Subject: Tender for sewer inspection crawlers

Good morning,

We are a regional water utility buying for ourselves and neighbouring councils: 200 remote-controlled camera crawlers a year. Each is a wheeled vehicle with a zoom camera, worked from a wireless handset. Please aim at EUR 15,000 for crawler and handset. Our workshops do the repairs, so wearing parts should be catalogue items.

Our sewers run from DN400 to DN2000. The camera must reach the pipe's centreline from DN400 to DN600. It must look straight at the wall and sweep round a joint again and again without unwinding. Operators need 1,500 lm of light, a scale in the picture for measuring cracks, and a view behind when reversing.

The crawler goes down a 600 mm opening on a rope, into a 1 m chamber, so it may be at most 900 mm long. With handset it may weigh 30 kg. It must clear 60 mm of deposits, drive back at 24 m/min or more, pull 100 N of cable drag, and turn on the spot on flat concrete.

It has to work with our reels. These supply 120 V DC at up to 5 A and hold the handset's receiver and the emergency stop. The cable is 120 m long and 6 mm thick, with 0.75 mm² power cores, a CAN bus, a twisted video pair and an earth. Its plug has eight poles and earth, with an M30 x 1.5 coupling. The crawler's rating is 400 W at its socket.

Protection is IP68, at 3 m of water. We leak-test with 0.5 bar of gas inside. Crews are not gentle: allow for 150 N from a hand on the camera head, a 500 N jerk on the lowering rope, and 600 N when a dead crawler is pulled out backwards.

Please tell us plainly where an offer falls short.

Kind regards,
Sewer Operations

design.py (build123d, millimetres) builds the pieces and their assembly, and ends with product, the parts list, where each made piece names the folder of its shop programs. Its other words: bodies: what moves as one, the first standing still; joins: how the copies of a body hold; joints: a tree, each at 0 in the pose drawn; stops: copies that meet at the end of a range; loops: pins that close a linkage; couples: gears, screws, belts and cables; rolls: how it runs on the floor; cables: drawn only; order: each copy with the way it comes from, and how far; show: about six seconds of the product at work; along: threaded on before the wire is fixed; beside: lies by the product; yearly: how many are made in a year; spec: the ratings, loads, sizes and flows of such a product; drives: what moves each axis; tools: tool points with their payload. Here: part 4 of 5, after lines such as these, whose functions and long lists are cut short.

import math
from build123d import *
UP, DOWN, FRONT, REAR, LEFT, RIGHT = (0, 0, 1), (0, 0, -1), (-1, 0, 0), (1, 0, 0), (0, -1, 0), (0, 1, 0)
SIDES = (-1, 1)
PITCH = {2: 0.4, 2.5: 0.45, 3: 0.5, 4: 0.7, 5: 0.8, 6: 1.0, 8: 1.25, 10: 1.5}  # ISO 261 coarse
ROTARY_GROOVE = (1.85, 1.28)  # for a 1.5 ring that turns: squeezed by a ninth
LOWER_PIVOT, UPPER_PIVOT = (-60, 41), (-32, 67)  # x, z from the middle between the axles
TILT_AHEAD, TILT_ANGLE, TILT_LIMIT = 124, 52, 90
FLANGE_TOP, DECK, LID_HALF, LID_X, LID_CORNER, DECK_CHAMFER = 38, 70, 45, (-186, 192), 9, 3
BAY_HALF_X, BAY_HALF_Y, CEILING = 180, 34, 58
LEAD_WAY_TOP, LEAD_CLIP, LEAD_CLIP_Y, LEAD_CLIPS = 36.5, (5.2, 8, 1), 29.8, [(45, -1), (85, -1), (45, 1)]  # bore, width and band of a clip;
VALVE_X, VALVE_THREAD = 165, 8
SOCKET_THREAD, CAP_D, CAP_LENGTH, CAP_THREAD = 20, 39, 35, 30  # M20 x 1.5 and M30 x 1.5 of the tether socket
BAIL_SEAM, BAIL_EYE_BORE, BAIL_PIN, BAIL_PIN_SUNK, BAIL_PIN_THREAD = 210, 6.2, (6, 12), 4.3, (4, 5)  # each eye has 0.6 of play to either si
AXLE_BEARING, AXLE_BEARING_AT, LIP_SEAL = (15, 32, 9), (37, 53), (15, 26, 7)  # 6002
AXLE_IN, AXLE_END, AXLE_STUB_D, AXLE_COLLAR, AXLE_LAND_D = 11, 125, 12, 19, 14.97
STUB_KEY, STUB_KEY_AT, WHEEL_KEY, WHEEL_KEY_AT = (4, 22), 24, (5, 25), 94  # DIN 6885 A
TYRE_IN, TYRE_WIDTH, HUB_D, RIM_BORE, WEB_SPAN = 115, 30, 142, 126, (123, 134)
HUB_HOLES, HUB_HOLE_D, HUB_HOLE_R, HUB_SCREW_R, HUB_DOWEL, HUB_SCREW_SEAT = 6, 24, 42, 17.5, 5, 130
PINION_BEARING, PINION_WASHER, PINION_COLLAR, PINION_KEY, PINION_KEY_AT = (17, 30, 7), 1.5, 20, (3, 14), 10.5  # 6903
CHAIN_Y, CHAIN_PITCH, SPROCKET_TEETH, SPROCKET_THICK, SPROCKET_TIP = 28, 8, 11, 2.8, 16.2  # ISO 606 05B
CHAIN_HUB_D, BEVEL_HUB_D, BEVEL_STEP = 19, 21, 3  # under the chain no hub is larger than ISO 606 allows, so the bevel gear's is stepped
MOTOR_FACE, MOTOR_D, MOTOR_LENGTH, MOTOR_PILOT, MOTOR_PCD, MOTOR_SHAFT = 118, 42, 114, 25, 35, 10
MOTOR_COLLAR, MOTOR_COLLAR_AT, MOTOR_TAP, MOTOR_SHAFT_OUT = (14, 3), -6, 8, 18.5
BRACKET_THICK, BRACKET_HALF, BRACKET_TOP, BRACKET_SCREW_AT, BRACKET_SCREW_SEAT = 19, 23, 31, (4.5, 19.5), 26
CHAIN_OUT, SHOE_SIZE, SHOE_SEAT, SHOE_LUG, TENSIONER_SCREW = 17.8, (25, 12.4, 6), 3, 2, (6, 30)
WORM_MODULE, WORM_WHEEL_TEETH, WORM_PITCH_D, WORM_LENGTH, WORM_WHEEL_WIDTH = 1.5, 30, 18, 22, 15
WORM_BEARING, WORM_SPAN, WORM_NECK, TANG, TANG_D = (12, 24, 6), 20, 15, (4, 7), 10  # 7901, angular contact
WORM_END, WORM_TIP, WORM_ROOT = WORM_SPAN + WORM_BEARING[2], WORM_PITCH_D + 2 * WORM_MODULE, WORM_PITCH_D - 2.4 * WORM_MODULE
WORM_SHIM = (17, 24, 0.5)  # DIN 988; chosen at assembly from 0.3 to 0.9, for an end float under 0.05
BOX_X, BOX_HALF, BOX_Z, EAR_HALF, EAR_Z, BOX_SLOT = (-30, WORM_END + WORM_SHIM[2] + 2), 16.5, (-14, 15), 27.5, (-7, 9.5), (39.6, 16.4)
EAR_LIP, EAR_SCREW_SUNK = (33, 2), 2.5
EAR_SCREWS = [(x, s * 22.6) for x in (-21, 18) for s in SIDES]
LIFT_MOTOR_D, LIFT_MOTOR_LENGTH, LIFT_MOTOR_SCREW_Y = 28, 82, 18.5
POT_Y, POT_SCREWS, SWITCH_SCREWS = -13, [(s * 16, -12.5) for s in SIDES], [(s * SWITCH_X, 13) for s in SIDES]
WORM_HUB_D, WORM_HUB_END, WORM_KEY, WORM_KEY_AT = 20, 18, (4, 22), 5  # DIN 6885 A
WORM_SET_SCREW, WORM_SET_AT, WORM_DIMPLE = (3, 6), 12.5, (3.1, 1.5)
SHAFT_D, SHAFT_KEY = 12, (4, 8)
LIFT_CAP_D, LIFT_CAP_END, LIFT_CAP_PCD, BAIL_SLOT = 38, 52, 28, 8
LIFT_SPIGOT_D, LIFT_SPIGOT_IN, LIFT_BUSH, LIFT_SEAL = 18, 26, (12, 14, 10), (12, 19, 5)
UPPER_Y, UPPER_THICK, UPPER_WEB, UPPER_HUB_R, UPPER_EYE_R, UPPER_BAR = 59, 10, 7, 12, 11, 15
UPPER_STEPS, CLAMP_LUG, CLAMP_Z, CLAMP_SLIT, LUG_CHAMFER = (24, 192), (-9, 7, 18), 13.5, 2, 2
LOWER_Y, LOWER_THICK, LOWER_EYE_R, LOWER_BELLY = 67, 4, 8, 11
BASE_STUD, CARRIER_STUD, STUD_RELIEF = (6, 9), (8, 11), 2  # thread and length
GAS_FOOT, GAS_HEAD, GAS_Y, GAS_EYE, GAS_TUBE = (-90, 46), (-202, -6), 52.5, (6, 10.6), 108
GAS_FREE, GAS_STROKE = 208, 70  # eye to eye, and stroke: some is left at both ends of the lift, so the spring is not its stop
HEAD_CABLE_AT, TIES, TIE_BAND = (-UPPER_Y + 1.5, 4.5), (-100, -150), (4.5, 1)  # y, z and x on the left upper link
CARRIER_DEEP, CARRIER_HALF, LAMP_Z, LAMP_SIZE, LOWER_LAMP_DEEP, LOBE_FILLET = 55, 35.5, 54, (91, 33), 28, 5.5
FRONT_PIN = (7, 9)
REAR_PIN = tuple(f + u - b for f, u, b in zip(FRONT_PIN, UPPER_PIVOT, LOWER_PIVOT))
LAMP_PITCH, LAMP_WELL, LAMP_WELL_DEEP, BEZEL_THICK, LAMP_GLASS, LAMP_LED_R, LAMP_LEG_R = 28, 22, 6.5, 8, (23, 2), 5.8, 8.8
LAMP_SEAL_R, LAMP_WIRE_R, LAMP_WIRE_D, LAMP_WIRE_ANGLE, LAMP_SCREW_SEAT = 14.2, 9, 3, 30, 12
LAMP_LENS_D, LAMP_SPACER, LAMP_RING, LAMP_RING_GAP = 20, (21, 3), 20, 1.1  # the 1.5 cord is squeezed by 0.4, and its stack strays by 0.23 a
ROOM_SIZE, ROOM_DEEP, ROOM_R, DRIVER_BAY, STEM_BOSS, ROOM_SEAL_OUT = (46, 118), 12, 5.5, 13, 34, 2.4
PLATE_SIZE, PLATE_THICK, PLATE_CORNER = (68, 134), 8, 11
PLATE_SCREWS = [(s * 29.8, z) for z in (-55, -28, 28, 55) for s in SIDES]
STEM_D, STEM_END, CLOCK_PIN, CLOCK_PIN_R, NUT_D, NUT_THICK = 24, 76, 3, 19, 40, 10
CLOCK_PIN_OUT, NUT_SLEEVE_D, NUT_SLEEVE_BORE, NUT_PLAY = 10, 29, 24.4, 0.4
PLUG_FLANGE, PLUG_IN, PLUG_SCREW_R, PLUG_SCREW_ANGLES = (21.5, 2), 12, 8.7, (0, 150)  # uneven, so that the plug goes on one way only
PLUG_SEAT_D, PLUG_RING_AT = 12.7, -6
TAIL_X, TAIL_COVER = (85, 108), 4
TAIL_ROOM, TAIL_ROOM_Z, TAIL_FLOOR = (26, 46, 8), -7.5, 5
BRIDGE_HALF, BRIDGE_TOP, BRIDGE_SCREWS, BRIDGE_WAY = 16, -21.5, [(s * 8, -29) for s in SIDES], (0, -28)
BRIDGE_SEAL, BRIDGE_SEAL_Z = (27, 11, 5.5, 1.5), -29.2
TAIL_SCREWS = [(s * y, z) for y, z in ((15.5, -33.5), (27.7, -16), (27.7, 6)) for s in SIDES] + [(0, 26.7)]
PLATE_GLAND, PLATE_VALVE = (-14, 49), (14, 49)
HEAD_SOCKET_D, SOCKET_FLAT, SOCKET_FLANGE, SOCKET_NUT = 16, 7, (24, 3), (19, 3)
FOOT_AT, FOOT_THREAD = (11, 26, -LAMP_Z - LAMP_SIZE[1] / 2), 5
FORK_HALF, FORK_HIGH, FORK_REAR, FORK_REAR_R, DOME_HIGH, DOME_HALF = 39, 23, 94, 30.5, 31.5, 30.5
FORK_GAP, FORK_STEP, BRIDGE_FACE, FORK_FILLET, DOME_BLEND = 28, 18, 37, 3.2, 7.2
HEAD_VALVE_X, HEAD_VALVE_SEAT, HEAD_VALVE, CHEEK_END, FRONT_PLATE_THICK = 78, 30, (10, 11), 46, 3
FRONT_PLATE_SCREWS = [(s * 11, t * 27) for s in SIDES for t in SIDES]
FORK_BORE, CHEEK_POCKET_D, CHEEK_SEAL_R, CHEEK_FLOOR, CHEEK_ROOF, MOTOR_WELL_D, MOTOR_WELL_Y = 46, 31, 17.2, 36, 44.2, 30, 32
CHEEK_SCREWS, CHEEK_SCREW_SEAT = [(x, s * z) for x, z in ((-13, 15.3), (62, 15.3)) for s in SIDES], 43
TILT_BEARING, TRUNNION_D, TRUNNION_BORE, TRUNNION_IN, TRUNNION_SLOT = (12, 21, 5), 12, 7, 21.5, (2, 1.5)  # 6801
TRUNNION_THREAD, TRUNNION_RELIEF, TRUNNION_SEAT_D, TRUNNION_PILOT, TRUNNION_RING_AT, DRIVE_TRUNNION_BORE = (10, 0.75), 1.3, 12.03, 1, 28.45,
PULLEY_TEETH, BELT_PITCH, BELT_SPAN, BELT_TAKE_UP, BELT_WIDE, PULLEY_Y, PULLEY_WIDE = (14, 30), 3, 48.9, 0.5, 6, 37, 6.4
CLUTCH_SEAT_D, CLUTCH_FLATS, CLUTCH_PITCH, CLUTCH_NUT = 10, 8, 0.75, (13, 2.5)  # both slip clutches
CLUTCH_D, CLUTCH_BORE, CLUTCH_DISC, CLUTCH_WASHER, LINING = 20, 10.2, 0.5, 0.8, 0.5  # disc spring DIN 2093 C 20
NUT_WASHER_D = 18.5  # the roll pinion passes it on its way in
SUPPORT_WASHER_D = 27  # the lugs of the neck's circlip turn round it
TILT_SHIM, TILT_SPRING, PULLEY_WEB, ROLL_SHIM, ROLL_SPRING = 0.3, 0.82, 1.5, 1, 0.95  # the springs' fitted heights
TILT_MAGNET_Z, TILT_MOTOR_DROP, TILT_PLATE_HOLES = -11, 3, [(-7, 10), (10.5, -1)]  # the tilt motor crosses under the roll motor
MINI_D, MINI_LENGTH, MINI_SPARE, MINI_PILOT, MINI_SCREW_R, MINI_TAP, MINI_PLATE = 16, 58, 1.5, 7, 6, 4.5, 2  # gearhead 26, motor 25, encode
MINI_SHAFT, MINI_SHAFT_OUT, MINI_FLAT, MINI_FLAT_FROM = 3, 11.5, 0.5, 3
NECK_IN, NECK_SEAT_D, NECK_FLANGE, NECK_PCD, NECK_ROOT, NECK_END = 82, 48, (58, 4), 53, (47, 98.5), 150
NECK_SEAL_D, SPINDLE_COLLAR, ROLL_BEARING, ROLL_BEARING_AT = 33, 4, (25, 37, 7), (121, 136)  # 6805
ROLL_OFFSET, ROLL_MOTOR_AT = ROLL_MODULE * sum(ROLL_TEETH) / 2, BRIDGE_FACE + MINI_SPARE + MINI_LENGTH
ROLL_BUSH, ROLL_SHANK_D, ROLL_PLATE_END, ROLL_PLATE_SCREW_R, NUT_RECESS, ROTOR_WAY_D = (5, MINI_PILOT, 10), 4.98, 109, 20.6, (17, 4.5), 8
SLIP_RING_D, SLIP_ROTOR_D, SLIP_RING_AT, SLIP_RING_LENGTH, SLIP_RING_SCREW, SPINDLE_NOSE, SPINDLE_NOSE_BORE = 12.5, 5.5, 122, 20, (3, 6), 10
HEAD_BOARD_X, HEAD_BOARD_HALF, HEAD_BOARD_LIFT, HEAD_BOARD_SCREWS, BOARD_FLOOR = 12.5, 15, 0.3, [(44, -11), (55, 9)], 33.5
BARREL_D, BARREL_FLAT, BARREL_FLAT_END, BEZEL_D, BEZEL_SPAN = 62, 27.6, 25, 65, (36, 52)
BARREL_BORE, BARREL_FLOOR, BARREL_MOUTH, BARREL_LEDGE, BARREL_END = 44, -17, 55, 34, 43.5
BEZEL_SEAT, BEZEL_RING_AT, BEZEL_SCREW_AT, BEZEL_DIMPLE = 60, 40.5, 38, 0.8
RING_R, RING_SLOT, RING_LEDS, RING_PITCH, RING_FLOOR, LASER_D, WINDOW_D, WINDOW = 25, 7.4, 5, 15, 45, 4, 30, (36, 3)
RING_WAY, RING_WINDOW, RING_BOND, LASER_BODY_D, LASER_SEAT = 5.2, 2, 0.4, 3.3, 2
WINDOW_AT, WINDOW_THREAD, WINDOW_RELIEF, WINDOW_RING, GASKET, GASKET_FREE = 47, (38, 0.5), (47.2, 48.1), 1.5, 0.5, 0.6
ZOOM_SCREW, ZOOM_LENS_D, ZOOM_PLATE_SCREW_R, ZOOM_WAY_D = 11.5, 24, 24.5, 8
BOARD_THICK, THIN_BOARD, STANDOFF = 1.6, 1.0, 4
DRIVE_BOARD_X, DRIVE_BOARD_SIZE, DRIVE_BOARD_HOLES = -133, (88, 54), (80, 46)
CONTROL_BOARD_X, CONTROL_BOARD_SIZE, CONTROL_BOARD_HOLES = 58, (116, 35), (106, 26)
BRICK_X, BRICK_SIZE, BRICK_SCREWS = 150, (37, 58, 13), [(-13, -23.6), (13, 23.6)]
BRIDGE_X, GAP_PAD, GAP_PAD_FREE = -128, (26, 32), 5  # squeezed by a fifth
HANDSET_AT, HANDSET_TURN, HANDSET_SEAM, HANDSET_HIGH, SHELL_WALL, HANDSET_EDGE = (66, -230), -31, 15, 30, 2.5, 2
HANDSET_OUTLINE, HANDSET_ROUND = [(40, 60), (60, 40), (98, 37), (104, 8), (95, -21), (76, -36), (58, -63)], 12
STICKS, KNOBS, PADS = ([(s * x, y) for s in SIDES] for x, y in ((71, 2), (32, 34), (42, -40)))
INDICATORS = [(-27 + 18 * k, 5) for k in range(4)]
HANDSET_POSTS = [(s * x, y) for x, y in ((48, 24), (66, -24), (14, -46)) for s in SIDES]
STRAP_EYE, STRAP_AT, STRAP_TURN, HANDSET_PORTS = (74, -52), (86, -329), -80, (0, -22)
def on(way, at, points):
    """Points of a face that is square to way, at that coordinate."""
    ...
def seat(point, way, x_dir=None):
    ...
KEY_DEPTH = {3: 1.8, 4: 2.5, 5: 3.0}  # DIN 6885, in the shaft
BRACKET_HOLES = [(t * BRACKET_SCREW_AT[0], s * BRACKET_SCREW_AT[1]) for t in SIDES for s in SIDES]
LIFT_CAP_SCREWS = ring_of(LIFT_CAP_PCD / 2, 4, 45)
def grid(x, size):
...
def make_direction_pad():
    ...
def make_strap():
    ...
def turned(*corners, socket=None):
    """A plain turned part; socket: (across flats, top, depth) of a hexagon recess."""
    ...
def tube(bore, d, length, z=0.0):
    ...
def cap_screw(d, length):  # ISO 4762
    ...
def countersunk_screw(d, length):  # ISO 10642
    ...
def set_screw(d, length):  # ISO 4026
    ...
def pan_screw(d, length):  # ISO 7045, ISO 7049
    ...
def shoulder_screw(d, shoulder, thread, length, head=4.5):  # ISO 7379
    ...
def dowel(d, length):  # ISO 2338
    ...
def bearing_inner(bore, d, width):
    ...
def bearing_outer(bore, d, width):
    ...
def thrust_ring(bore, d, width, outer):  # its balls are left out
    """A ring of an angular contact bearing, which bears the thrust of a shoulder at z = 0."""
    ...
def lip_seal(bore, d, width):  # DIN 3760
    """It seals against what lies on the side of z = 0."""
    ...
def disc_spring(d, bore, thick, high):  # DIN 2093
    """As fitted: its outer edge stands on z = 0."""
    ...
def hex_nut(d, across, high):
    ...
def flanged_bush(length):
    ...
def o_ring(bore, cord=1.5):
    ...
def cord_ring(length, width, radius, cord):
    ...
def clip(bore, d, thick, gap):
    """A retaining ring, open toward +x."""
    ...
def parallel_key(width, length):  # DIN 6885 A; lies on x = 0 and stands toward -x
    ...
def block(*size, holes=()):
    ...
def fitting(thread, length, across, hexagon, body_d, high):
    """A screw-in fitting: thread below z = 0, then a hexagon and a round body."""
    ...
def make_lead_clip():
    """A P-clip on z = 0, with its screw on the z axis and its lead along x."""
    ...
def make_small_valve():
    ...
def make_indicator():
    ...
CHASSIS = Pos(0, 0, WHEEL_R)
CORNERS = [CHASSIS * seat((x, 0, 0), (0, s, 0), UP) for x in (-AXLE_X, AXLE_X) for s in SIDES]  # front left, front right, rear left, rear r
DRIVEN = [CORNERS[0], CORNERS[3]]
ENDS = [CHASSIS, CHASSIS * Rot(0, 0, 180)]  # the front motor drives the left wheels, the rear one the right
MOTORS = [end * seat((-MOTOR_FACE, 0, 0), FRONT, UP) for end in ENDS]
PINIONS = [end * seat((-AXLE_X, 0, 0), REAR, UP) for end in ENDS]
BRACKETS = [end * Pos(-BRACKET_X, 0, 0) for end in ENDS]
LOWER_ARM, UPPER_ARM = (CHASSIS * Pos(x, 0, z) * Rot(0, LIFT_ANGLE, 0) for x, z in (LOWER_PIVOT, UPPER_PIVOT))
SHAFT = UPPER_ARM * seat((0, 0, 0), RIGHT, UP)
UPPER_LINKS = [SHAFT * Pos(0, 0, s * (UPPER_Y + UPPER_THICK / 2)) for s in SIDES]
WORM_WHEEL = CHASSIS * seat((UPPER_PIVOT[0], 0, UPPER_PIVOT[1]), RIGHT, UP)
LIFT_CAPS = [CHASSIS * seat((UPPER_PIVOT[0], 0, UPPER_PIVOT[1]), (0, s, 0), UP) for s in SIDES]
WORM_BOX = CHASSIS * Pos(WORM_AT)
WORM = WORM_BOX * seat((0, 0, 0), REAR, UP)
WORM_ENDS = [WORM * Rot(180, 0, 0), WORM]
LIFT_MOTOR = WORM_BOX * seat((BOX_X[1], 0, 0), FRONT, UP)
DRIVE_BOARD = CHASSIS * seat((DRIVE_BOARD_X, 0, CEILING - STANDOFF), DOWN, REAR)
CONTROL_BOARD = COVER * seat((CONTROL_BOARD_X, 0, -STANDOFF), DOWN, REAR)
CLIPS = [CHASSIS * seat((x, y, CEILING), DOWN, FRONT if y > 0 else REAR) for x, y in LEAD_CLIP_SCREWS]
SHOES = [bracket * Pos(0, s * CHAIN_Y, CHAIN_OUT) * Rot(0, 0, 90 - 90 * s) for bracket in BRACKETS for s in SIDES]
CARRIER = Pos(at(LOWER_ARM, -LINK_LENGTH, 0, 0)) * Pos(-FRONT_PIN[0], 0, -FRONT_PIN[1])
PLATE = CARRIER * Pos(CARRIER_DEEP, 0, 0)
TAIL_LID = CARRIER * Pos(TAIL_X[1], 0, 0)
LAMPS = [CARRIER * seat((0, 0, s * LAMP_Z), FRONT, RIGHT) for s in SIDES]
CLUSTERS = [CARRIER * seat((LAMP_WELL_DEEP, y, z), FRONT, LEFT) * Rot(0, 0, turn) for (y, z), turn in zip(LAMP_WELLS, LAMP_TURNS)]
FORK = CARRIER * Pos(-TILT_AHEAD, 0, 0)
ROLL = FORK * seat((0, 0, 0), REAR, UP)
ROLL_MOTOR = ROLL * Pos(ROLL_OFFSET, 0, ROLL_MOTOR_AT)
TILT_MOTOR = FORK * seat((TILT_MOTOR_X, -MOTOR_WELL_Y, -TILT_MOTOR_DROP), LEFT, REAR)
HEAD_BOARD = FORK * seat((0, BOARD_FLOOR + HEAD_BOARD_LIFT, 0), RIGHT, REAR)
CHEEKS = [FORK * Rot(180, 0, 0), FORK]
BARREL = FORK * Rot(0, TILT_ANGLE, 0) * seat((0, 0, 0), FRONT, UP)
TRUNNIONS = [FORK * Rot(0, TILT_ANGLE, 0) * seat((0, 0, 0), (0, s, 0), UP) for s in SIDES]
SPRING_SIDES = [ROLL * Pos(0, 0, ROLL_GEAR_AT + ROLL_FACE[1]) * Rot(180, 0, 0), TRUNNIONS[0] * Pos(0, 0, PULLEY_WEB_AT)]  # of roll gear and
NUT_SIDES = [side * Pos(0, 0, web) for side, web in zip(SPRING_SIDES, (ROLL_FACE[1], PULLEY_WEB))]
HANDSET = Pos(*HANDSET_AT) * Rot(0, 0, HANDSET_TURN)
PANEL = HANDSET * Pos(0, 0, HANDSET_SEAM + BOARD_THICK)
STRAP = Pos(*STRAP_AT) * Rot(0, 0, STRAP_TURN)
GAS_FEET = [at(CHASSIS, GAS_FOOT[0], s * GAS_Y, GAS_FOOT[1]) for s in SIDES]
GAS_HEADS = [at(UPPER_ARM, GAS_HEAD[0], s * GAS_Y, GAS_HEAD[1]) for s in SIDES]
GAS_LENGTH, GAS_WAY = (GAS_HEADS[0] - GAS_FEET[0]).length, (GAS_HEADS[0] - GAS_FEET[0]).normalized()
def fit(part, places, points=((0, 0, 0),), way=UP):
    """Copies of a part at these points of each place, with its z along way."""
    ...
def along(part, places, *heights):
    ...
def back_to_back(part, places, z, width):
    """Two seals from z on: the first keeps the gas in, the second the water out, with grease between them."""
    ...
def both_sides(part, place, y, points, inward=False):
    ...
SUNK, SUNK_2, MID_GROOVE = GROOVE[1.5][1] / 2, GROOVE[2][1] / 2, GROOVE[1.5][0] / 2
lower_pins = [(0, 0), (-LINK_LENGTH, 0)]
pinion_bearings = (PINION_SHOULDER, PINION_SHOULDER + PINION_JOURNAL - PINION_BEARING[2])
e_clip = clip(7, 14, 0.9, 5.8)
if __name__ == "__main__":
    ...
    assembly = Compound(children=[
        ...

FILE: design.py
        *fit(set_screw(4, 3), CORNERS, [(AXLE_STUB_D / 2 + 2.99, 0, SPROCKET_SET_AT)], REAR),  # Sprocket screw
        *fit(make_bevel_gear(), DRIVEN),  # Bevel gear
        *fit(set_screw(4, 4), DRIVEN, [(AXLE_STUB_D / 2 + 3.99, 0, BEVEL_SET_AT)], REAR),  # Bevel screw
        *fit(make_chain_guide(), ENDS),  # Chain guide
        *fit(make_gear_guard(), CHASSIS),  # Gear guard
        *fit(make_chain(), CHASSIS, [(0, s * CHAIN_Y, 0) for s in SIDES]),  # Chain
        *fit(make_drive_motor(), MOTORS),  # Drive motor
        *fit(make_drive_motor_shaft(), MOTORS),  # Drive motor shaft
        *fit(make_bevel_pinion(), PINIONS),  # Bevel pinion
        *fit(parallel_key(*PINION_KEY), MOTORS, [(KEY_DEPTH[3] - MOTOR_SHAFT / 2, 0, PINION_KEY_AT)]),  # Pinion key
        *along(bearing_inner(*PINION_BEARING), PINIONS, *pinion_bearings),  # Pinion bearing inner
        *along(bearing_outer(*PINION_BEARING), PINIONS, *pinion_bearings),  # Pinion bearing outer

        *along(tube(PINION_BEARING[0] + 0.1, 21, PINION_WASHER), PINIONS, PINION_SHOULDER + PINION_BEARING[2]),  # Pinion washer
        *fit(make_motor_bracket(), BRACKETS),  # Motor bracket
        *fit(cap_screw(3, 25), MOTORS, on(UP, BRACKET_THICK, MOTOR_SCREWS)),  # Motor screw
        *fit(cap_screw(4, 50), BRACKETS, on(UP, BRACKET_SCREW_SEAT, BRACKET_HOLES)),  # Bracket screw
        *fit(make_chain_tensioner(), SHOES),  # Chain tensioner
        *along(set_screw(*TENSIONER_SCREW), SHOES, SHOE_SEAT + TENSIONER_SCREW[1]),  # Tensioner screw
        *along(hex_nut(TENSIONER_SCREW[0], 10, 3), SHOES, BRACKET_TOP - CHAIN_OUT),  # Tensioner nut
        *fit(parallel_key(*WHEEL_KEY), CORNERS, [(KEY_DEPTH[5] - AXLE_BEARING[0] / 2, 0, WHEEL_KEY_AT)]),  # Wheel key
        *fit(make_wheel_spacer(), CORNERS),  # Wheel spacer
        *fit(make_wheel_hub(), CORNERS),  # Wheel hub
        *fit(make_tyre(), CORNERS),  # Tyre
        *fit(dowel(HUB_DOWEL, 16), CORNERS, on(UP, AXLE_END - 8.5, HUB_DOWELS)),  # Hub dowel
        *fit(cap_screw(5, 16), CORNERS, on(UP, HUB_SCREW_SEAT, HUB_SCREWS)),  # Hub screw
        *along(countersunk_screw(8, 20), CORNERS, WEB_SPAN[1]),  # Wheel screw
        *fit(make_worm_housing(), WORM_BOX),  # Worm housing
        *fit(cap_screw(4, 20), WORM_BOX, on(UP, EAR_Z[0] + EAR_SCREW_SUNK, EAR_SCREWS), DOWN),  # Worm housing screw
        *fit(make_worm(), WORM),  # Worm
        *along(thrust_ring(*WORM_BEARING, False), WORM_ENDS, WORM_SPAN),  # Worm bearing inner
        *along(thrust_ring(*WORM_BEARING, True), WORM_ENDS, WORM_SPAN),  # Worm bearing outer
        *along(tube(WORM_SHIM[0], WORM_SHIM[1] - 0.1, WORM_SHIM[2]), WORM, WORM_END),  # Worm shim
        *fit(make_lift_motor(), LIFT_MOTOR),  # Lift motor
        *fit(make_lift_motor_shaft(), LIFT_MOTOR),  # Lift motor shaft
        *fit(cap_screw(3, 10), LIFT_MOTOR, [(0, s * LIFT_MOTOR_SCREW_Y, -4) for s in SIDES], DOWN),  # Lift motor screw
        *fit(make_worm_wheel_hub(), WORM_WHEEL),  # Worm wheel hub
        *fit(make_worm_wheel(), WORM_WHEEL),  # Worm wheel
        *fit(parallel_key(*WORM_KEY), SHAFT, [(KEY_DEPTH[4] - SHAFT_D / 2, 0, WORM_KEY_AT)]),  # Worm wheel key
        *fit(set_screw(*WORM_SET_SCREW), WORM_WHEEL, [(SHAFT_D / 2 - WORM_DIMPLE[1] + WORM_SET_SCREW[1], 0, WORM_SET_AT)], REAR),  # Worm wheel screw
        *fit(tube(0, 4, 2), WORM_WHEEL, [(*MAGNET_AT, WORM_WHEEL_WIDTH / 2 - 2)]),  # Limit magnet
        *fit(make_limit_switch(), WORM_BOX, on(UP, BOX_Z[1], SWITCH_SCREWS)),  # Limit switch
        *along(make_lift_potentiometer(), WORM_WHEEL, POT_Y),  # Lift potentiometer
        *along(tube(SHAFT_D - 0.06, 15.9, 7, -3.5), WORM_WHEEL, POT_Y),  # Potentiometer rotor
        *fit(pan_screw(2.5, 8), WORM_BOX, on(UP, BOX_Z[1] + 3.5, POT_SCREWS + SWITCH_SCREWS)),  # Sensor screw
        *fit(make_lift_shaft(), SHAFT),  # Lift shaft
        *fit(make_lift_cap(), LIFT_CAPS),  # Lift cap
        *along(o_ring(15.5), LIFT_CAPS, LIFT_SPIGOT_IN + 2.5 + MID_GROOVE),  # Lift cap ring
        *along(tube(SHAFT_D + 0.03, *LIFT_BUSH[1:]), LIFT_CAPS, LIFT_SEAL_AT - LIFT_BUSH[2]),  # Lift bush
        *back_to_back(lip_seal(*LIFT_SEAL), LIFT_CAPS, LIFT_SEAL_AT, LIFT_SEAL[2]),  # Lift seal
        *fit(cap_screw(3, 20), LIFT_CAPS, on(UP, LIFT_CAP_END - 5, LIFT_CAP_SCREWS)),  # Lift cap screw
        *along(turned((6.02, 0.1), (10.7, 0.1), (10.7, 1.5), (7.5, 1.5), (7.5, UPPER_Y - LIFT_CAP_END), (6.02, UPPER_Y - LIFT_CAP_END)), LIFT_CAPS, LIFT_CAP_END),  # Thrust sleeve
        *fit(parallel_key(*SHAFT_KEY), UPPER_LINKS, [(KEY_DEPTH[4] - SHAFT_D / 2, 0, 0)]),  # Link key
        *fit(make_upper_link(), UPPER_LINKS),  # Upper link
        *fit(cap_screw(5, 16), UPPER_LINKS, [(CLAMP_Z, CLAMP_LUG[0], 0)], LEFT),  # Clamp screw
        *fit(make_cable_tie(), UPPER_ARM, [(x, 0, 0) for x in TIES]),  # Cable tie
        *both_sides(flanged_bush(UPPER_THICK), UPPER_ARM, UPPER_Y, lower_pins[1:]),  # Upper bush
        *fit(make_lower_link(), LOWER_ARM, [(0, s * (LOWER_Y + LOWER_THICK / 2), 0) for s in SIDES], RIGHT),  # Lower link
        *both_sides(flanged_bush(LOWER_THICK), LOWER_ARM, LOWER_Y, lower_pins),  # Lower bush
        *both_sides(make_base_pin(), CHASSIS, LID_HALF, [LOWER_PIVOT]),  # Base pin
        *both_sides(make_front_pin(), CARRIER, CARRIER_HALF, [FRONT_PIN]),  # Front pin
        *both_sides(make_rear_pin(), CARRIER, CARRIER_HALF, [REAR_PIN]),  # Rear pin
        *both_sides(e_clip, CHASSIS, LOWER_Y + LOWER_THICK + 0.12, [LOWER_PIVOT]),  # Pin clip
        *both_sides(e_clip, CARRIER, LOWER_Y + LOWER_THICK + 0.12, [FRONT_PIN]),  # Pin clip
        *both_sides(e_clip, CARRIER, UPPER_Y + UPPER_THICK + 0.12, [REAR_PIN]),  # Pin clip
        *[seat(p, -GAS_WAY, Vector(RIGHT).cross(GAS_WAY)) * make_gas_spring() for p in GAS_HEADS],  # Gas spring
        *[seat(p, GAS_WAY, Vector(RIGHT).cross(GAS_WAY)) * make_gas_spring_rod() for p in GAS_FEET],  # Gas spring rod
        *both_sides(tube(5.3, 10, 1), CHASSIS, LID_HALF, [GAS_FOOT]),  # Gas foot washer
        *both_sides(shoulder_screw(GAS_EYE[0], 12, 5, 9.5), CHASSIS, LID_HALF + 1, [GAS_FOOT]),  # Gas spring screw
        *both_sides(shoulder_screw(GAS_EYE[0], 12, 5, 9.5), UPPER_ARM, UPPER_Y, [GAS_HEAD], inward=True),  # Gas spring screw
        *fit(block(*BRICK_SIZE, holes=BRICK_SCREWS), CHASSIS, [(BRICK_X, 0, CEILING - BRICK_SIZE[2])]),  # Power converter
        *fit(cap_screw(3, 20), CHASSIS, [(BRICK_X + x, y, CEILING - BRICK_SIZE[2]) for x, y in BRICK_SCREWS], DOWN),  # Converter screw
        *fit(block(44, 11, 8), CHASSIS, [(101, 27, CEILING - 8)]),  # Desiccant
        *fit(make_lead_clip(), CLIPS),  # Lead clip
        *along(pan_screw(3, 8), CLIPS, 2 * LEAD_CLIP[2]),  # Clip screw
        *fit(block(*GAP_PAD, GAP_PAD_FREE), CHASSIS, [(BRIDGE_X, 0, CEILING - GAP_PAD_FREE)]),  # Thermal pad
        *fit(make_drive_board(), DRIVE_BOARD),  # Drive board
        *fit(tube(3.2, 6, STANDOFF, -STANDOFF), DRIVE_BOARD, on(UP, 0, grid(0, DRIVE_BOARD_HOLES))),  # Board spacer
        *fit(pan_screw(3, 12), DRIVE_BOARD, on(UP, BOARD_THICK, grid(0, DRIVE_BOARD_HOLES))),  # Drive board screw
        *fit(make_control_board(), CONTROL_BOARD),  # Control board
        *fit(tube(3.2, 6, STANDOFF, -STANDOFF), CONTROL_BOARD, on(UP, 0, grid(0, CONTROL_BOARD_HOLES))),  # Board spacer
        *fit(pan_screw(3, 10), CONTROL_BOARD, on(UP, BOARD_THICK, grid(0, CONTROL_BOARD_HOLES))),  # Control board screw
        *fit(make_carrier(), CARRIER),  # Carrier
        *fit(make_lamp_board(), CLUSTERS),  # Lamp board
        *along(make_lamp_lens(), CLUSTERS, BOARD_THICK),  # Lamp lens
        *along(cord_ring(*LAMP_SEAL), LAMPS, -SUNK),  # Lamp seal
        *fit(make_lamp_bezel(), LAMPS),  # Lamp bezel
        *fit(make_lamp_spacer(), LAMPS, [(k * LAMP_PITCH, 0, 0) for k in (-1, 0, 1)]),  # Lamp spacer
        *fit(tube(0, *LAMP_GLASS), LAMPS, [(k * LAMP_PITCH, 0, LAMP_SPACER[1]) for k in (-1, 0, 1)]),  # Lamp glass
        *fit(o_ring(LAMP_RING), LAMPS, [(k * LAMP_PITCH, 0, LAMP_SPACER[1] + LAMP_GLASS[1] + LAMP_RING_GAP / 2) for k in (-1, 0, 1)]),  # Lamp gasket
        *fit(cap_screw(2.5, 16), CARRIER, on(REAR, LAMP_SCREW_SEAT, LAMP_SCREWS), REAR),  # Lamp screw
        *fit(block(10, 22.6, 9), CARRIER, [(32, 0, -ROOM_SIZE[1] / 2), (32, 0, ROOM_SIZE[1] / 2 - 9)]),  # Lamp driver
        *fit(fitting(FOOT_THREAD, 6, 10, 14, 9, 14), CARRIER, [FOOT_AT], DOWN),  # Carrier foot
        PLATE * Pos(-SUNK, 0, 0) * Location(Plane.YZ) * cord_ring(*ROOM_SEAL),  # Plate seal-1
        *fit(o_ring(STEM_D + 4), PLATE, [(-SUNK, 0, 0)], REAR),  # Boss ring
        *fit(make_carrier_plate(), PLATE),  # Carrier plate
        *fit(make_small_valve(), PLATE, [(PLATE_THICK, *PLATE_VALVE)], REAR),  # Carrier valve
        *fit(cap_screw(3, 10), PLATE, on(REAR, PLATE_THICK - 3.5, PLATE_SCREWS), REAR),  # Plate screw
        *fit(make_tail_housing(), CARRIER),  # Tail housing
        *fit(cord_ring(*BRIDGE_SEAL), PLATE * seat((PLATE_THICK + SUNK, 0, BRIDGE_SEAL_Z), REAR, RIGHT)),  # Bridge ring
        *fit(cap_screw(4, 16), PLATE, on(REAR, 0, BRIDGE_SCREWS), FRONT),  # Bridge screw
        *fit(make_head_socket(), CARRIER, [(TAIL_X[0], 0, 0)], FRONT),  # Head socket
        *fit(hex_nut(HEAD_SOCKET_D, *SOCKET_NUT), CARRIER, [(TAIL_X[0] + TAIL_FLOOR, 0, 0)], REAR),  # Socket nut
        *fit(cord_ring(*TAIL_SEAL), TAIL_LID * seat((-SUNK, 0, TAIL_ROOM_Z), REAR, RIGHT)),  # Tail seal
        *fit(make_tail_cover(), TAIL_LID),  # Tail cover
        *fit(countersunk_screw(2.5, 10), TAIL_LID, on(REAR, TAIL_COVER, TAIL_SCREWS), REAR),  # Tail screw
        *fit(o_ring(STEM_D + 4), PLATE, [(PLATE_THICK - SUNK, 0, 0)], REAR),  # Nut ring
        *fit(make_head_nut(), PLATE, [(PLATE_THICK, 0, 0)], REAR),  # Head nut
        *fit(make_roll_spindle(), ROLL),  # Roll spindle
        *fit(dowel(CLOCK_PIN, SPINDLE_COLLAR + CLOCK_PIN_OUT), ROLL, [(CLOCK_PIN_R, 0, SPINDLE_FACE - SPINDLE_COLLAR)]),  # Clocking pin
        *along(make_head_plug(), ROLL, TILT_AHEAD + STEM_END),  # Head plug
        *along(o_ring(10), ROLL, TILT_AHEAD + STEM_END + PLUG_RING_AT + MID_GROOVE),  # Plug ring
        *fit(cap_screw(2, 6), ROLL, on(UP, TILT_AHEAD + STEM_END + PLUG_FLANGE[1], PLUG_SCREWS)),  # Plug screw
        *along(turned((2.8, 0), (6.2, 0), (6.2, SLIP_RING_LENGTH), (0, SLIP_RING_LENGTH), (0, 14), (2.8, 14)), ROLL, SLIP_RING_AT),  # Slip ring
        *fit(set_screw(*SLIP_RING_SCREW), ROLL, [(6.19 + SLIP_RING_SCREW[1], 0, SLIP_RING_SCREW_AT)], REAR),  # Slip ring screw
        *along(tube(0, SLIP_ROTOR_D, SLIP_RING_AT + 14 - SLIP_ROTOR_AT), ROLL, SLIP_ROTOR_AT),  # Slip ring rotor
        *along(turned((2.7, 0), (ROTOR_WAY_D / 2 + 0.05, 0), (ROTOR_WAY_D / 2 + 0.05, 2), (5, 2), (5, 3), (2.7, 3)), ROLL, SLIP_ROTOR_AT),  # Rotor grommet
        *along(o_ring(30.5), ROLL, ROLL_BEARING_AT[1] + ROLL_BEARING[2] + 3 + ROTARY_GROOVE[0] / 2),  # Roll seal
        *fit(make_neck(), ROLL),  # Neck
        *along(o_ring(45.5), ROLL, NECK_RING_AT + MID_GROOVE),  # Neck ring
        *along(bearing_inner(*ROLL_BEARING), ROLL, *ROLL_BEARING_AT),  # Roll bearing inner
        *along(bearing_outer(*ROLL_BEARING), ROLL, *ROLL_BEARING_AT),  # Roll bearing outer
        *along(make_bearing_spacer(), ROLL, ROLL_BEARING_AT[0] + ROLL_BEARING[2]),  # Bearing spacer
        *along(clip(32.5, 39, 1.5, 6), ROLL, ROLL_BEARING_AT[0] - 1.5),  # Neck circlip
        *along(tube(CLUTCH_SEAT_D + 0.1, SUPPORT_WASHER_D, ROLL_SHIM), ROLL, ROLL_BEARING_AT[0] - ROLL_SHIM),  # Support washer
        *along(disc_spring(CLUTCH_D, CLUTCH_BORE, CLUTCH_DISC, ROLL_SPRING), ROLL, *(ROLL_BEARING_AT[0] - ROLL_SHIM - ROLL_SPRING - k * CLUTCH_DISC for k in (0, 1))),  # Roll clutch spring
        *along(make_roll_gear(), ROLL, ROLL_GEAR_AT),  # Roll gear
        *along(make_clutch_washer(CLUTCH_D), SPRING_SIDES, -CLUTCH_SIDE),  # Clutch washer
        *along(tube(CLUTCH_BORE, CLUTCH_D, LINING), SPRING_SIDES, -LINING),  # Clutch lining
        *fit(tube(CLUTCH_BORE, NUT_WASHER_D, LINING), NUT_SIDES),  # Nut lining
        *along(make_clutch_washer(NUT_WASHER_D), NUT_SIDES, LINING),  # Nut washer
        *along(hex_nut(CLUTCH_SEAT_D, *CLUTCH_NUT), NUT_SIDES, CLUTCH_SIDE),  # Clutch nut
        *fit(make_roll_motor_plate(), ROLL),  # Roll motor plate
        *along(tube(*ROLL_BUSH), ROLL_MOTOR, ROLL_PLATE_END - ROLL_BUSH[2] - ROLL_MOTOR_AT),  # Pinion bush
        *fit(make_head_motor(), ROLL_MOTOR * Rot(0, 0, 90)),  # Roll motor
        *fit(motor_shaft(MINI_SHAFT, MINI_SHAFT_OUT, MINI_FLAT, MINI_FLAT_FROM), ROLL_MOTOR * Rot(0, 0, 180)),  # Roll motor shaft
        *fit(make_roll_pinion(), ROLL_MOTOR * Rot(0, 0, 180)),  # Roll pinion
        *fit(cap_screw(2, 16), ROLL_MOTOR * Rot(0, 0, 90), on(UP, ROLL_PLATE_END - ROLL_MOTOR_AT, MINI_SCREWS)),  # Roll motor screw
        *fit(cap_screw(2, 5), ROLL, on(UP, NECK_IN - MINI_PLATE, ROLL_PLATE_SCREWS), DOWN),  # Roll plate screw
        *fit(cap_screw(2.5, 10), ROLL, on(UP, FORK_REAR, NECK_SCREWS)),  # Neck screw
        *fit(make_fork(), FORK),  # Fork
        *fit(make_fork_plate(), FORK, [(BRIDGE_FACE, 0, 0)]),  # Fork plate
        *fit(o_ring(FORK_BORE + 2), FORK, [(BRIDGE_FACE - SUNK, 0, 0)], REAR),  # Fork plate ring
        *fit(countersunk_screw(2, 6), FORK, on(FRONT, BRIDGE_FACE - FRONT_PLATE_THICK, FRONT_PLATE_SCREWS), FRONT),  # Fork plate screw
        *fit(make_small_valve(), FORK, [(HEAD_VALVE_X, 0, HEAD_VALVE_SEAT)]),  # Head valve
        *fit(make_tilt_motor_plate(), TILT_MOTOR),  # Tilt motor plate
        *fit(make_head_motor(), TILT_MOTOR),  # Tilt motor
        *fit(motor_shaft(MINI_SHAFT, MINI_SHAFT_OUT, MINI_FLAT, MINI_FLAT_FROM), TILT_MOTOR),  # Tilt motor shaft
        *fit(cap_screw(2, 5), TILT_MOTOR, on(UP, MINI_PLATE, MINI_SCREWS)),  # Head motor screw
        *fit(cap_screw(2, 6), FORK, on(LEFT, -MOTOR_WELL_Y - MINI_PLATE, TILT_PLATE_SCREWS), LEFT),  # Tilt plate screw
        *along(make_motor_pulley(), TILT_MOTOR, PULLEY_Y - MOTOR_WELL_Y),  # Motor pulley
        *along(make_tilt_pulley(), TRUNNIONS[0], PULLEY_Y),  # Tilt pulley
        *along(tube(CLUTCH_SEAT_D + 0.1, 14, TILT_SHIM), TRUNNIONS[0], CHEEK_FLOOR),  # Tilt clutch washer
        *fit(disc_spring(CLUTCH_D, CLUTCH_BORE, CLUTCH_DISC, TILT_SPRING), TRUNNIONS[0], [(0, 0, PULLEY_WEB_AT - CLUTCH_SIDE)], DOWN),  # Tilt clutch spring
        FORK * Rot(0, BELT_LEAN, 0) * seat((0, -PULLEY_Y - (PULLEY_WIDE - BELT_WIDE) / 2, 0), LEFT, REAR) * make_tilt_belt(),  # Tilt belt-1
        *fit(make_head_board(), HEAD_BOARD),  # Head board
        *fit(tube(2.2, 5, HEAD_BOARD_LIFT), FORK, on(RIGHT, BOARD_FLOOR, HEAD_BOARD_SCREWS), RIGHT),  # Head board washer
        *fit(pan_screw(2, 4), FORK, on(RIGHT, BOARD_FLOOR + HEAD_BOARD_LIFT + THIN_BOARD, HEAD_BOARD_SCREWS), RIGHT),  # Head board screw
        *fit(cord_ring(*CHEEK_SEAL), [cheek * seat((BELT_SPAN / 2, FORK_HALF - SUNK, 0), RIGHT, REAR) for cheek in CHEEKS]),  # Cheek seal
        *fit(make_cheek_cover(), CHEEKS),  # Cheek cover
        *both_sides(cap_screw(2, 8), FORK, CHEEK_SCREW_SEAT, CHEEK_SCREWS),  # Cheek screw
        *fit(make_drive_trunnion(), TRUNNIONS[0]),  # Drive trunnion
        *fit(make_wire_trunnion(), TRUNNIONS[1]),  # Wire trunnion
        *along(o_ring(9.5), TRUNNIONS, TRUNNION_RING_AT + ROTARY_GROOVE[0] / 2),  # Trunnion seal
        *fit(make_seal_sleeve(), TRUNNIONS),  # Seal sleeve
        *along(bearing_inner(*TILT_BEARING), TRUNNIONS, CHEEK_FLOOR - TILT_BEARING[2]),  # Tilt bearing inner
        *along(bearing_outer(*TILT_BEARING), TRUNNIONS, CHEEK_FLOOR - TILT_BEARING[2]),  # Tilt bearing outer
        *along(clip(11.5, 15, 0.98, 2.5), TRUNNIONS[1], CHEEK_FLOOR),  # Trunnion circlip
        *fit(make_barrel(), BARREL),  # Barrel
        *fit(tube(0, 4, 2), BARREL, [(0, BARREL_FLAT - 2.3, TILT_MAGNET_Z)], RIGHT),  # Tilt magnet
        *along(make_zoom_block(), BARREL, BARREL_LEDGE),  # Zoom block
        *along(make_camera_plate(), BARREL, BARREL_LEDGE),  # Camera plate

        *fit(turned((3.2, -MINI_PLATE), (ZOOM_WAY_D / 2 + 0.02, -MINI_PLATE), (ZOOM_WAY_D / 2 + 0.02, 0), (4.8, 0), (4.8, 0.8), (3.2, 0.8)), BARREL, on(UP, BARREL_LEDGE + MINI_PLATE, ZOOM_WAYS[1:])),  # Cable bush
        *fit(cap_screw(2, 5), BARREL, on(UP, BARREL_LEDGE + MINI_PLATE, ZOOM_SCREWS)),  # Zoom screw
        *fit(cap_screw(2, 6), BARREL, [(s * ZOOM_PLATE_SCREW_R, 0, BARREL_LEDGE + MINI_PLATE) for s in SIDES]),  # Camera plate screw
        *fit(block(4, 14, 24), BARREL, [(17, 0, -8)]),  # Head desiccant
        *along(o_ring(57.5), BARREL, BEZEL_RING_AT + MID_GROOVE),  # Bezel ring
        *fit(make_bezel(), BARREL),  # Bezel
        *both_sides(set_screw(2, 3), BARREL, BEZEL_SEAT / 2 - BEZEL_DIMPLE + 3, [(0, BEZEL_SCREW_AT)]),  # Bezel screw
        *along(tube(WINDOW_D + 0.5, WINDOW[0], GASKET_FREE), BARREL, WINDOW_AT + WINDOW[1]),  # Window gasket
        *along(tube(0, *WINDOW), BARREL, WINDOW_AT),  # Front window
        *along(tube(WINDOW_D + 2, WINDOW_THREAD[0], WINDOW_RING), BARREL, WINDOW_AT - WINDOW_RING),  # Window ring
        *along(make_ring_window(), [BARREL * Rot(0, 0, a) for a in RING_ARCS], BEZEL_SPAN[1] - RING_WINDOW),  # Ring window
        *along(make_ring_board(), BARREL, RING_FLOOR - THIN_BOARD),  # Ring board
        *fit(make_ring_led(), BARREL, on(UP, RING_FLOOR, RING_POINTS)),  # Ring LED
        *fit(turned((0, -10.5), (LASER_BODY_D / 2, -10.5), (LASER_BODY_D / 2, 0), (LASER_D / 2, 0), (LASER_D / 2, 1.5), (1.2, 1.5), (1, 0.5), (0, 0.5)), BARREL, on(UP, BEZEL_SPAN[1] - LASER_SEAT, LASERS)),  # Laser
        *fit(make_handset_base(), HANDSET),  # Handset base
        *fit(make_handset_top(), HANDSET),  # Handset top
        *along(make_handset_board(), HANDSET, HANDSET_SEAM),  # Handset board
        *fit(pan_screw(2.9, 13), HANDSET, on(UP, HANDSET_SEAM - 4, HANDSET_POSTS), DOWN),  # Handset screw
        *fit(block(62, 36, 8), HANDSET, [(0, -8, SHELL_WALL)]),  # Handset cell
        *fit(make_joystick(), PANEL, on(UP, 0, STICKS)),  # Joystick
        *fit(make_knob(), PANEL, on(UP, 0, KNOBS)),  # Knob
        *fit(make_direction_pad(), PANEL, on(UP, 0, PADS)),  # Direction pad
        *fit(make_indicator(), PANEL, on(UP, 0, INDICATORS)),  # Indicator
        *fit(turned((0, -14), (3.55, -14), (3.55, 0), (5, 0), (5, 1.2), (2.5, 1.2), (2.5, 3), (0, 3)), HANDSET, [(HANDSET_PORTS[0], HANDSET_OUTLINE[0][1], 8.5)], RIGHT),  # Power button
        *fit(turned((0, -14), (4.05, -14), (4.05, 0), (5.2, 0), (5.2, 1.5), (2.8, 1.5), (2.8, -8), (0, -8)), HANDSET, [(HANDSET_PORTS[1], HANDSET_OUTLINE[0][1], 8.5)], RIGHT),  # Charging socket
        *fit(make_strap(), STRAP),  # Strap
    ])


# ================================================================ product
ALUMINIUM, STAINLESS, PLATE_STEEL, BRASS, NBR = "aluminium 6061-T6", "stainless steel 303", "stainless steel 304", "brass C360", "rubber NBR"
BLUE, BRIGHT, STEEL, BLACK, RUBBER = "#0f86c8 anodised aluminium", "aluminium", "stainless steel", "black plastic", "black rubber"


def thread(d, start, end, male=False, pitch=None):
    return {"male": male, "d": d, "pitch": pitch or PITCH[d], "from": list(start), "to": list(end)}


def male(d, length, pitch=None, z=0.0):
    return {"threads": [thread(d, (0, 0, z), (0, 0, z - length), True, pitch)]}


def tapped(d, depth, points):
    return {"threads": [thread(d, (*p, 0), (*p, -depth)) for p in points]}


def set_hole(z, bore, d, size=4):
    return {"threads": [thread(size, (d / 2, 0, z), (bore / 2, 0, z))]}


def made(material, finish, **more):
    return {"material": material, "finish": finish, **more}


def bought(name, material, finish, grams, **more):
    return {"bought": name, "material": material, "finish": finish, "grams": grams, **more}


def stock(name):
    return {"bought": name + " A2", "finish": STEEL} if name.startswith(("ISO", "DIN", "TAPPING")) else {"bought": name}


TRUNNION_STUD = thread(TRUNNION_THREAD[0], (0, 0, TRUNNION_SHOULDER - TRUNNION_RELIEF), (0, 0, TRUNNION_IN), True, TRUNNION_THREAD[1])
MADE = {
    **dict.fromkeys(["Hull", "Lid", "Deck cover", "Cable block", "Accessory block", "Lift cap", "Carrier", "Tail housing", "Tail cover", "Fork", "Fork plate", "Cheek cover", "Barrel"], made(ALUMINIUM, BLUE)),
    **dict.fromkeys(["Wheel hub", "Worm housing", "Carrier plate", "Lamp bezel", "Lamp spacer", "Bearing spacer", "Roll motor plate"], made(ALUMINIUM, BRIGHT)),
    **dict.fromkeys(["Tether block", "Wheel spacer", "Neck", "Seal sleeve", "Bezel"], made(STAINLESS, STEEL)),
    "Wire trunnion": made(STAINLESS, STEEL, threads=[TRUNNION_STUD]),
    "Drive trunnion": made(STAINLESS, STEEL, threads=[TRUNNION_STUD, thread(CLUTCH_SEAT_D, (0, 0, DRIVE_TRUNNION_END), (0, 0, PULLEY_WEB_AT + PULLEY_WEB), True, CLUTCH_PITCH)]),
    **dict.fromkeys(["Axle", "Lift shaft", "Roll pinion", "Roll gear"], made("stainless steel 420", STEEL)),
    **dict.fromkeys(["Bail", "Bail arm", "Upper link", "Lower link", "Tilt motor plate", "Camera plate", "Clutch washer", "Nut washer"], made(PLATE_STEEL, STEEL)),
    **{name: made(STAINLESS, STEEL, **male(d, length - STUD_RELIEF, z=-STUD_RELIEF)) for name, (d, length) in (("Base pin", BASE_STUD), ("Front pin", CARRIER_STUD), ("Rear pin", CARRIER_STUD))},
    "Motor bracket": made(BRASS, "brass"),
    **dict.fromkeys(["Drive board", "Control board", "Head board", "Handset board"], made("FR4", "green plastic")),
    **dict.fromkeys(["Ring board", "Lamp board"], made("FR4", "white plastic")),
    **dict.fromkeys(["Handset base", "Handset top"], made("PA12", "#d9dce0 plastic")),
    "Tether cap": made(STAINLESS, "blackened steel", threads=[thread(CAP_THREAD, (0, 0, 0), (0, 0, 18), pitch=1.5)]),
    "Axle cartridge": made(BRASS, "nickel"),
    "Tyre": made("rubber NR", RUBBER),
    "Chain tensioner": made("acetal (POM)", "white plastic"),
    "Worm": made("case-hardening steel 16MnCr5", "steel"),
    "Worm wheel hub": made("steel C45", "steel", **set_hole(WORM_SET_AT, SHAFT_D, WORM_HUB_D, WORM_SET_SCREW[0])),
    **dict.fromkeys(["Chain guide", "Gear guard"], made("PA12", "white plastic")),
    "Head nut": made(STAINLESS, STEEL, threads=[thread(STEM_D, (0, 0, 0), (0, 0, NUT_THICK), pitch=1.5)]),
    "Roll spindle": made(STAINLESS, STEEL, threads=male(STEM_D, STEM_END - CARRIER_DEEP - PLATE_THICK + 1, 1.5, TILT_AHEAD + STEM_END)["threads"]
                         + [thread(CLUTCH_SEAT_D, (0, 0, SPINDLE_NOSE), (0, 0, ROLL_GEAR_AT), True, CLUTCH_PITCH)]),
    "Ring window": made("acrylic", "clear"),
}
# Screws, dowels and E-clips are A2-70 stainless. Every screw, set screw and stud that goes into metal is set with medium threadlocker, but for the earth and tensioner screws.
SCREWS = {
    "ISO4762 M2x5": ["Head motor screw", "Roll plate screw", "Zoom screw"], "ISO4762 M2x6": ["Tilt plate screw", "Camera plate screw", "Plug screw"], "ISO4762 M2x8": ["Cheek screw"],
    "ISO4762 M2x16": ["Roll motor screw"], "ISO4762 M2.5x10": ["Neck screw"], "ISO4762 M2.5x16": ["Lamp screw"], "ISO4762 M3x8": ["Cover screw"], "ISO4762 M3x10": ["Lift motor screw", "Plate screw"], "ISO4762 M3x25": ["Motor screw"], "ISO4762 M4x6": ["Earth screw"],
    "ISO4762 M3x16": ["Accessory screw"], "ISO4762 M3x20": ["Lift cap screw", "Converter screw"], "ISO4762 M4x12": ["Lid screw"], "ISO4762 M4x16": ["Bridge screw"], "ISO4762 M4x20": ["Worm housing screw"],
    "ISO4762 M4x50": ["Bracket screw", "Tether block screw"], "ISO4762 M5x16": ["Hub screw", "Clamp screw"], "ISO7380 M3x25": ["Cable block screw"], "ISO7380 M4x10": ["Cartridge screw"],
    "ISO10642 M2x6": ["Fork plate screw"], "ISO10642 M2.5x10": ["Tail screw"], "ISO10642 M8x20": ["Wheel screw"],
    "ISO4026 M4x3": ["Sprocket screw"], "ISO4026 M4x4": ["Bevel screw"], "ISO4026 M6x30": ["Tensioner screw"], "ISO4026 M2x3": ["Bezel screw"], "ISO4026 M3x6": ["Slip ring screw", "Worm wheel screw"], "ISO7045 M2x4": ["Head board screw"], "ISO7045 M2.5x8": ["Sensor screw"],
    "ISO7045 M3x8": ["Clip screw"], "ISO7045 M3x10": ["Control board screw"], "ISO7045 M3x12": ["Drive board screw"], "TAPPING 2.9x13": ["Handset screw"], "ISO7089 M5": ["Gas foot washer"], "NYLON M2": ["Head board washer"],
    "ISO2338 3x14": ["Clocking pin"], "ISO2338 5x16": ["Hub dowel"], "ISO2338 5x50": ["Tow pin"], "DIN6799 7": ["Pin clip"], "MAGNET 4x2": ["Limit magnet", "Tilt magnet"],
    "BEARING 6002": ["Axle bearing inner", "Axle bearing outer"], "BEARING 6903": ["Pinion bearing inner", "Pinion bearing outer"],
    "BEARING 6805": ["Roll bearing inner", "Roll bearing outer"], "BEARING 6801": ["Tilt bearing inner", "Tilt bearing outer"],
    "ORING 9.5x1.5": ["Trunnion seal"], "ORING 10x1.5": ["Plug ring"], "ORING 13x1.5": ["Cable block ring"], "ORING 15.5x1.5": ["Lift cap ring"],
    "ORING 20x1.5": ["Tether block ring", "Lamp gasket"], "ORING 28x1.5": ["Boss ring", "Nut ring"], "ORING 30.5x1.5": ["Roll seal"], "ORING 35.5x1.5": ["Cartridge ring"], "ORING 45.5x1.5": ["Neck ring"],
    "ORING 48x1.5": ["Fork plate ring"], "ORING 57.5x1.5": ["Bezel ring"],
}
WHEEL_MOTOR = "DC gear motor 42 mm, 24 V 75 W at 4400 rpm, 43:1, with encoder"
LIFT_GEARMOTOR = "DC gear motor 28 mm, 24 V 10 W, 166:1, flanged, slotted output"
HEAD_GEARMOTOR = "DC gear motor 16 mm, 58 long, 12 V 2 W, 455:1, 0.6 N m, output on ball bearings for 80 N, with encoder"
CLUTCH_SPRING = "disc spring DIN 2093 C 20, 20 x 10.2 x 0.5, 1.15 free"
WORM_THRUST = "angular contact ball bearing 7901 A, 12 x 24 x 6"
GAS_SPRING = f"gas spring 4/12, stainless, 80 N, {GAS_STROKE} stroke, {GAS_FREE} eye to eye"
POTENTIOMETER = "hollow-shaft potentiometer 10 k, 12 mm bore"
SLIP_RING = "capsule slip ring 12.5 mm, 12 ways, 2 A, with a drive sleeve on its rotor"
# Cable seals, sockets, valves and the rear camera each come with an O-ring under the head.
BOUGHT = {
    "Hull seal": bought("O-ring 286 x 2 NBR", NBR, RUBBER, 3.5),
    "Cover seal": bought("O-ring 140 x 1.5 NBR", NBR, RUBBER, 1),
    "Plate seal": bought("O-ring 105 x 1.5 NBR", NBR, RUBBER, 0.7),
    "Lamp seal": bought("O-ring 63 x 1.5 NBR", NBR, RUBBER, 0.4),
    "Accessory ring": bought("O-ring 26 x 1.5 NBR", NBR, RUBBER, 0.2),
    "Bridge ring": bought("O-ring 20 x 1.5 NBR", NBR, RUBBER, 0.15),
    "Tail seal": bought("O-ring 45 x 1.5 NBR", NBR, RUBBER, 0.3),
    "Cheek seal": bought("O-ring 64 x 1.5 NBR", NBR, RUBBER, 0.4),
    "Axle seal": bought("rotary lip seal DIN 3760 15 x 26 x 7 NBR", NBR, RUBBER, 5),
    "Lift seal": bought("rotary lip seal DIN 3760 12 x 19 x 5 NBR", NBR, RUBBER, 2),
    "Cable seal": bought("potted cable gland M10 x 1, IP68, for 6 mm cable", STAINLESS, "blackened steel", 4, **male(10, 7, 1)),
    "Accessory socket": bought("sealed socket M8 x 1, 4 poles, with cap", STAINLESS, STEEL, 18, **male(8, 6, 1)),
    "Hull valve": bought("gas filling valve M8, with cap", STAINLESS, STEEL, 10, **male(VALVE_THREAD, 8)),
    **dict.fromkeys(["Head valve", "Carrier valve"], bought("gas filling valve M5, with cap", ALUMINIUM, BLUE, 3, **male(5, 5))),
    "Tether socket": bought("underwater bulkhead socket, 8 poles and earth to its shell, 250 V 5 A", STAINLESS, STEEL, 85, threads=male(SOCKET_THREAD, 10, 1.5)["threads"] + male(CAP_THREAD, 17, 1.5, 20)["threads"]),
    "Head socket": bought("sealed floating blind-mate socket M16 x 1 with flat, 12 poles", BRASS, "nickel", 12, **male(HEAD_SOCKET_D, SOCKET_NUT[1] + 2, 1, 1 - TAIL_FLOOR)),
    "Socket nut": bought("panel nut M16 x 1", BRASS, "nickel", 3, threads=[thread(HEAD_SOCKET_D, (0, 0, 0), (0, 0, SOCKET_NUT[1]), pitch=1)]),
    "Tensioner nut": {"bought": "ISO4035 M6", "material": PLATE_STEEL, "finish": STEEL},
    "Head plug": bought("blind-mate plug with flange, 12 poles, potted, IP68 mated and open", BRASS, "nickel", 16),
    "Carrier foot": bought("hexagon post M5 x 14", STAINLESS, STEEL, 10, **male(FOOT_THREAD, 6)),
    "Bail screw": bought("low-head shoulder screw 6 x 12, M4", STAINLESS, STEEL, 5, **male(*BAIL_PIN_THREAD)),
    "Bail washer": bought("shim washer DIN 988 6 x 12 x 0.5", PLATE_STEEL, STEEL, 0.3),
    "Bail rest": bought("stop pin 8 x 8, M4, with hexagon socket", STAINLESS, STEEL, 3.5, **male(4, 6)),
    "Gas spring screw": bought("shoulder screw ISO 7379 6 x 12, M5", STAINLESS, STEEL, 7, **male(5, 9.5)),
    "Cartridge circlip": bought("circlip DIN 472 32 x 1.2", "spring steel", "blackened steel", 2.3, flexible=True),
    "Neck circlip": bought("circlip DIN 472 37 x 1.5", "spring steel", "blackened steel", 3.7, flexible=True),
    "Trunnion circlip": bought("circlip DIN 471 12 x 1", "spring steel", "blackened steel", 0.5, flexible=True),
    "Support washer": bought("hardened washer 10 x 27 x 1", "steel C45", "steel", 4),
    "Pinion washer": bought("spacer ring 17 x 21 x 1.5", "steel C45", "steel", 1.4),
    "Worm shim": bought("shim washer DIN 988 17 x 24 x 0.5", "steel C45", "steel", 0.9),
    "Tilt clutch washer": bought("shim washer 10 x 14 x 0.3", "steel C45", "steel", 0.2),
    "Roll clutch spring": bought(CLUTCH_SPRING + ", 164 N at 0.95", "spring steel", "blackened steel", 0.9),
    "Tilt clutch spring": bought(CLUTCH_SPRING + ", 219 N at 0.82", "spring steel", "blackened steel", 0.9),
    "Clutch lining": bought("friction washer 10.2 x 20 x 0.5, runs dry, friction 0.35", "phenolic laminate", "#5a4632 plastic", 0.2),
    "Nut lining": bought("friction washer 10.2 x 18.5 x 0.5, runs dry, friction 0.35", "phenolic laminate", "#5a4632 plastic", 0.15),
    "Clutch nut": bought("thin nut M10 x 0.75, 13 across flats, 2.5 thick", PLATE_STEEL, STEEL, 1.4, threads=[thread(CLUTCH_SEAT_D, (0, 0, 0), (0, 0, CLUTCH_NUT[1]), pitch=CLUTCH_PITCH)]),
    "Pinion bush": bought("plain bush 5 x 7 x 10, bronze with PTFE lining", "phosphor bronze", "bronze", 1.5),
    **dict.fromkeys(["Worm bearing inner", "Worm bearing outer"], bought(WORM_THRUST, "bearing steel 100Cr6", "steel", 5)),
    "Worm wheel": bought("throated worm wheel, module 1.5, 30 teeth, for an 18 mm worm, bored out to 28", "phosphor bronze", "bronze", 130),
    "Earth washer": bought("serrated washer DIN 6798 A 4.3", "stainless spring steel 301", STEEL, 0.1),
    "Earth lug": bought("ring terminal DIN 46234 M4, 2.5 mm2", "copper", "nickel", 0.6),
    **dict.fromkeys(["Sprocket key", "Worm wheel key"], bought("parallel key DIN 6885 A 4 x 4 x 22", "steel C45", "steel", 2.7)),
    "Wheel key": bought("parallel key DIN 6885 A 5 x 5 x 25", PLATE_STEEL, STEEL, 4.7),
    "Link key": bought("parallel key DIN 6885 A 4 x 4 x 8", PLATE_STEEL, STEEL, 0.9),
    "Pinion key": bought("parallel key DIN 6885 A 3 x 3 x 14", "steel C45", "steel", 1),
    "Sprocket": bought("sprocket ISO 606 05B, 11 teeth, bore 12, hub 19", "steel C45", "blackened steel", 24, **set_hole(SPROCKET_SET_AT, AXLE_STUB_D, CHAIN_HUB_D)),
    "Bevel gear": bought("bevel gear module 1.5, 30 teeth, hardened, bore 12, hub end turned to 19", "steel C45", "steel", 95, **set_hole(BEVEL_SET_AT, AXLE_STUB_D, BEVEL_HUB_D)),
    "Bevel pinion": bought("bevel gear module 1.5, 15 teeth, hardened, ground hub 17 with blind bore 10 and keyway", "steel C45", "steel", 38),
    "Chain": bought("roller chain ISO 606 05B-1, 92 links", "steel C45", "blackened steel", 133),
    "Drive motor": bought(WHEEL_MOTOR, "steel C45", "steel", 1030, **tapped(3, MOTOR_TAP, MOTOR_SCREWS)),
    "Drive motor shaft": bought(WHEEL_MOTOR, "steel C45", "steel", 20),
    "Lift motor": bought(LIFT_GEARMOTOR, "steel C45", "steel", 280),
    "Lift motor shaft": bought(LIFT_GEARMOTOR, "steel C45", "steel", 5),
    **dict.fromkeys(["Roll motor", "Tilt motor"], bought(HEAD_GEARMOTOR, "steel C45", "steel", 60, **tapped(2, MINI_TAP, MINI_SCREWS))),
    **dict.fromkeys(["Roll motor shaft", "Tilt motor shaft"], bought(HEAD_GEARMOTOR, "steel C45", "steel", 1)),
    "Motor pulley": bought("toothed pulley GT 3 mm pitch, 14 teeth, bore 3", ALUMINIUM, BRIGHT, 2.2),
    "Tilt pulley": bought("toothed pulley GT 3 mm pitch, 30 teeth, recessed on both sides, bore 10, hard anodised", ALUMINIUM, BRIGHT, 5),
    "Tilt belt": bought("toothed belt GT 3 mm pitch, 165 x 6, 120 N", "rubber CR", RUBBER, 2.5),
    "Gas spring": bought(GAS_SPRING, PLATE_STEEL, STEEL, 45),
    "Gas spring rod": bought(GAS_SPRING, PLATE_STEEL, STEEL, 15),
    "Lift bush": bought("plain bush 12 x 14 x 10, polymer", "acetal (POM)", "grey plastic", 0.6),
    "Upper bush": bought("flanged bush 8 x 10 x 10, polymer", "acetal (POM)", "grey plastic", 0.6),
    "Lower bush": bought("flanged bush 8 x 10 x 4, polymer", "acetal (POM)", "grey plastic", 0.3),
    "Thrust sleeve": bought("flanged spacer sleeve 12 x 15 x 7, polymer", "acetal (POM)", "grey plastic", 1),
    "Lift potentiometer": bought(POTENTIOMETER, "PA6", BLACK, 6),
    "Potentiometer rotor": bought(POTENTIOMETER, "PA6", BLACK, 1),
    "Limit switch": bought("Hall-effect proximity sensor, flange mount, 3.3 V", "PA6", BLACK, 1),
    "Power converter": bought("quarter-brick DC-DC converter, 66 to 160 V in, 24 V 500 W out, fused", ALUMINIUM, BLACK, 85),
    "Desiccant": bought("silica gel cartridge, self-adhesive", "PC", "white plastic", 4),
    "Head desiccant": bought("silica gel sachet, self-adhesive", "PC", "white plastic", 1),
    "Board spacer": bought("nylon spacer 3.2 x 6 x 4", "PA6", "white plastic", 0.1),
    "Well bush": bought("nylon cable bush 9 x 11 x 18", "PA6", BLACK, 0.7),
    "Cable bush": bought("nylon cable bush 6.4 x 8 x 2", "PA6", BLACK, 0.1),
    "Tether liner": bought("flanged nylon sleeve 14 x 16, cut to length", "PA6", BLACK, 3.5),
    "Lead clip": bought("nylon P-clip 5 mm, for M3", "PA6", BLACK, 0.3),
    "Rotor grommet": bought("rubber grommet 5.4 x 8 x 2", NBR, RUBBER, 0.2),
    "Cable tie": bought("cable tie 4.5 x 100, weatherproof", "PA6", BLACK, 0.5, flexible=True),
    "Thermal pad": bought("soft thermal gap pad 26 x 32 x 5, 5 W/m K, self-adhesive", "silicone", "grey plastic", 12),
    "Window gasket": bought("flat gasket 30.5 x 36 x 0.6 NBR", NBR, RUBBER, 0.2),
    "Window ring": bought("lens retaining ring M38 x 0.5", ALUMINIUM, BLACK, 1.3, **male(WINDOW_THREAD[0], WINDOW_RING, WINDOW_THREAD[1], WINDOW_RING)),
    "Lamp lens": bought("triple LED lens 20 mm, 25 degrees", "acrylic", "clear", 2),
    "Lamp glass": bought("toughened glass disc 23 x 2, ground to +-0.05", "glass", "clear", 2.1),
    "Lamp driver": bought("constant-current LED driver module, 24 V in, 3 x 350 mA, dimmable", "PA6", BLACK, 5),
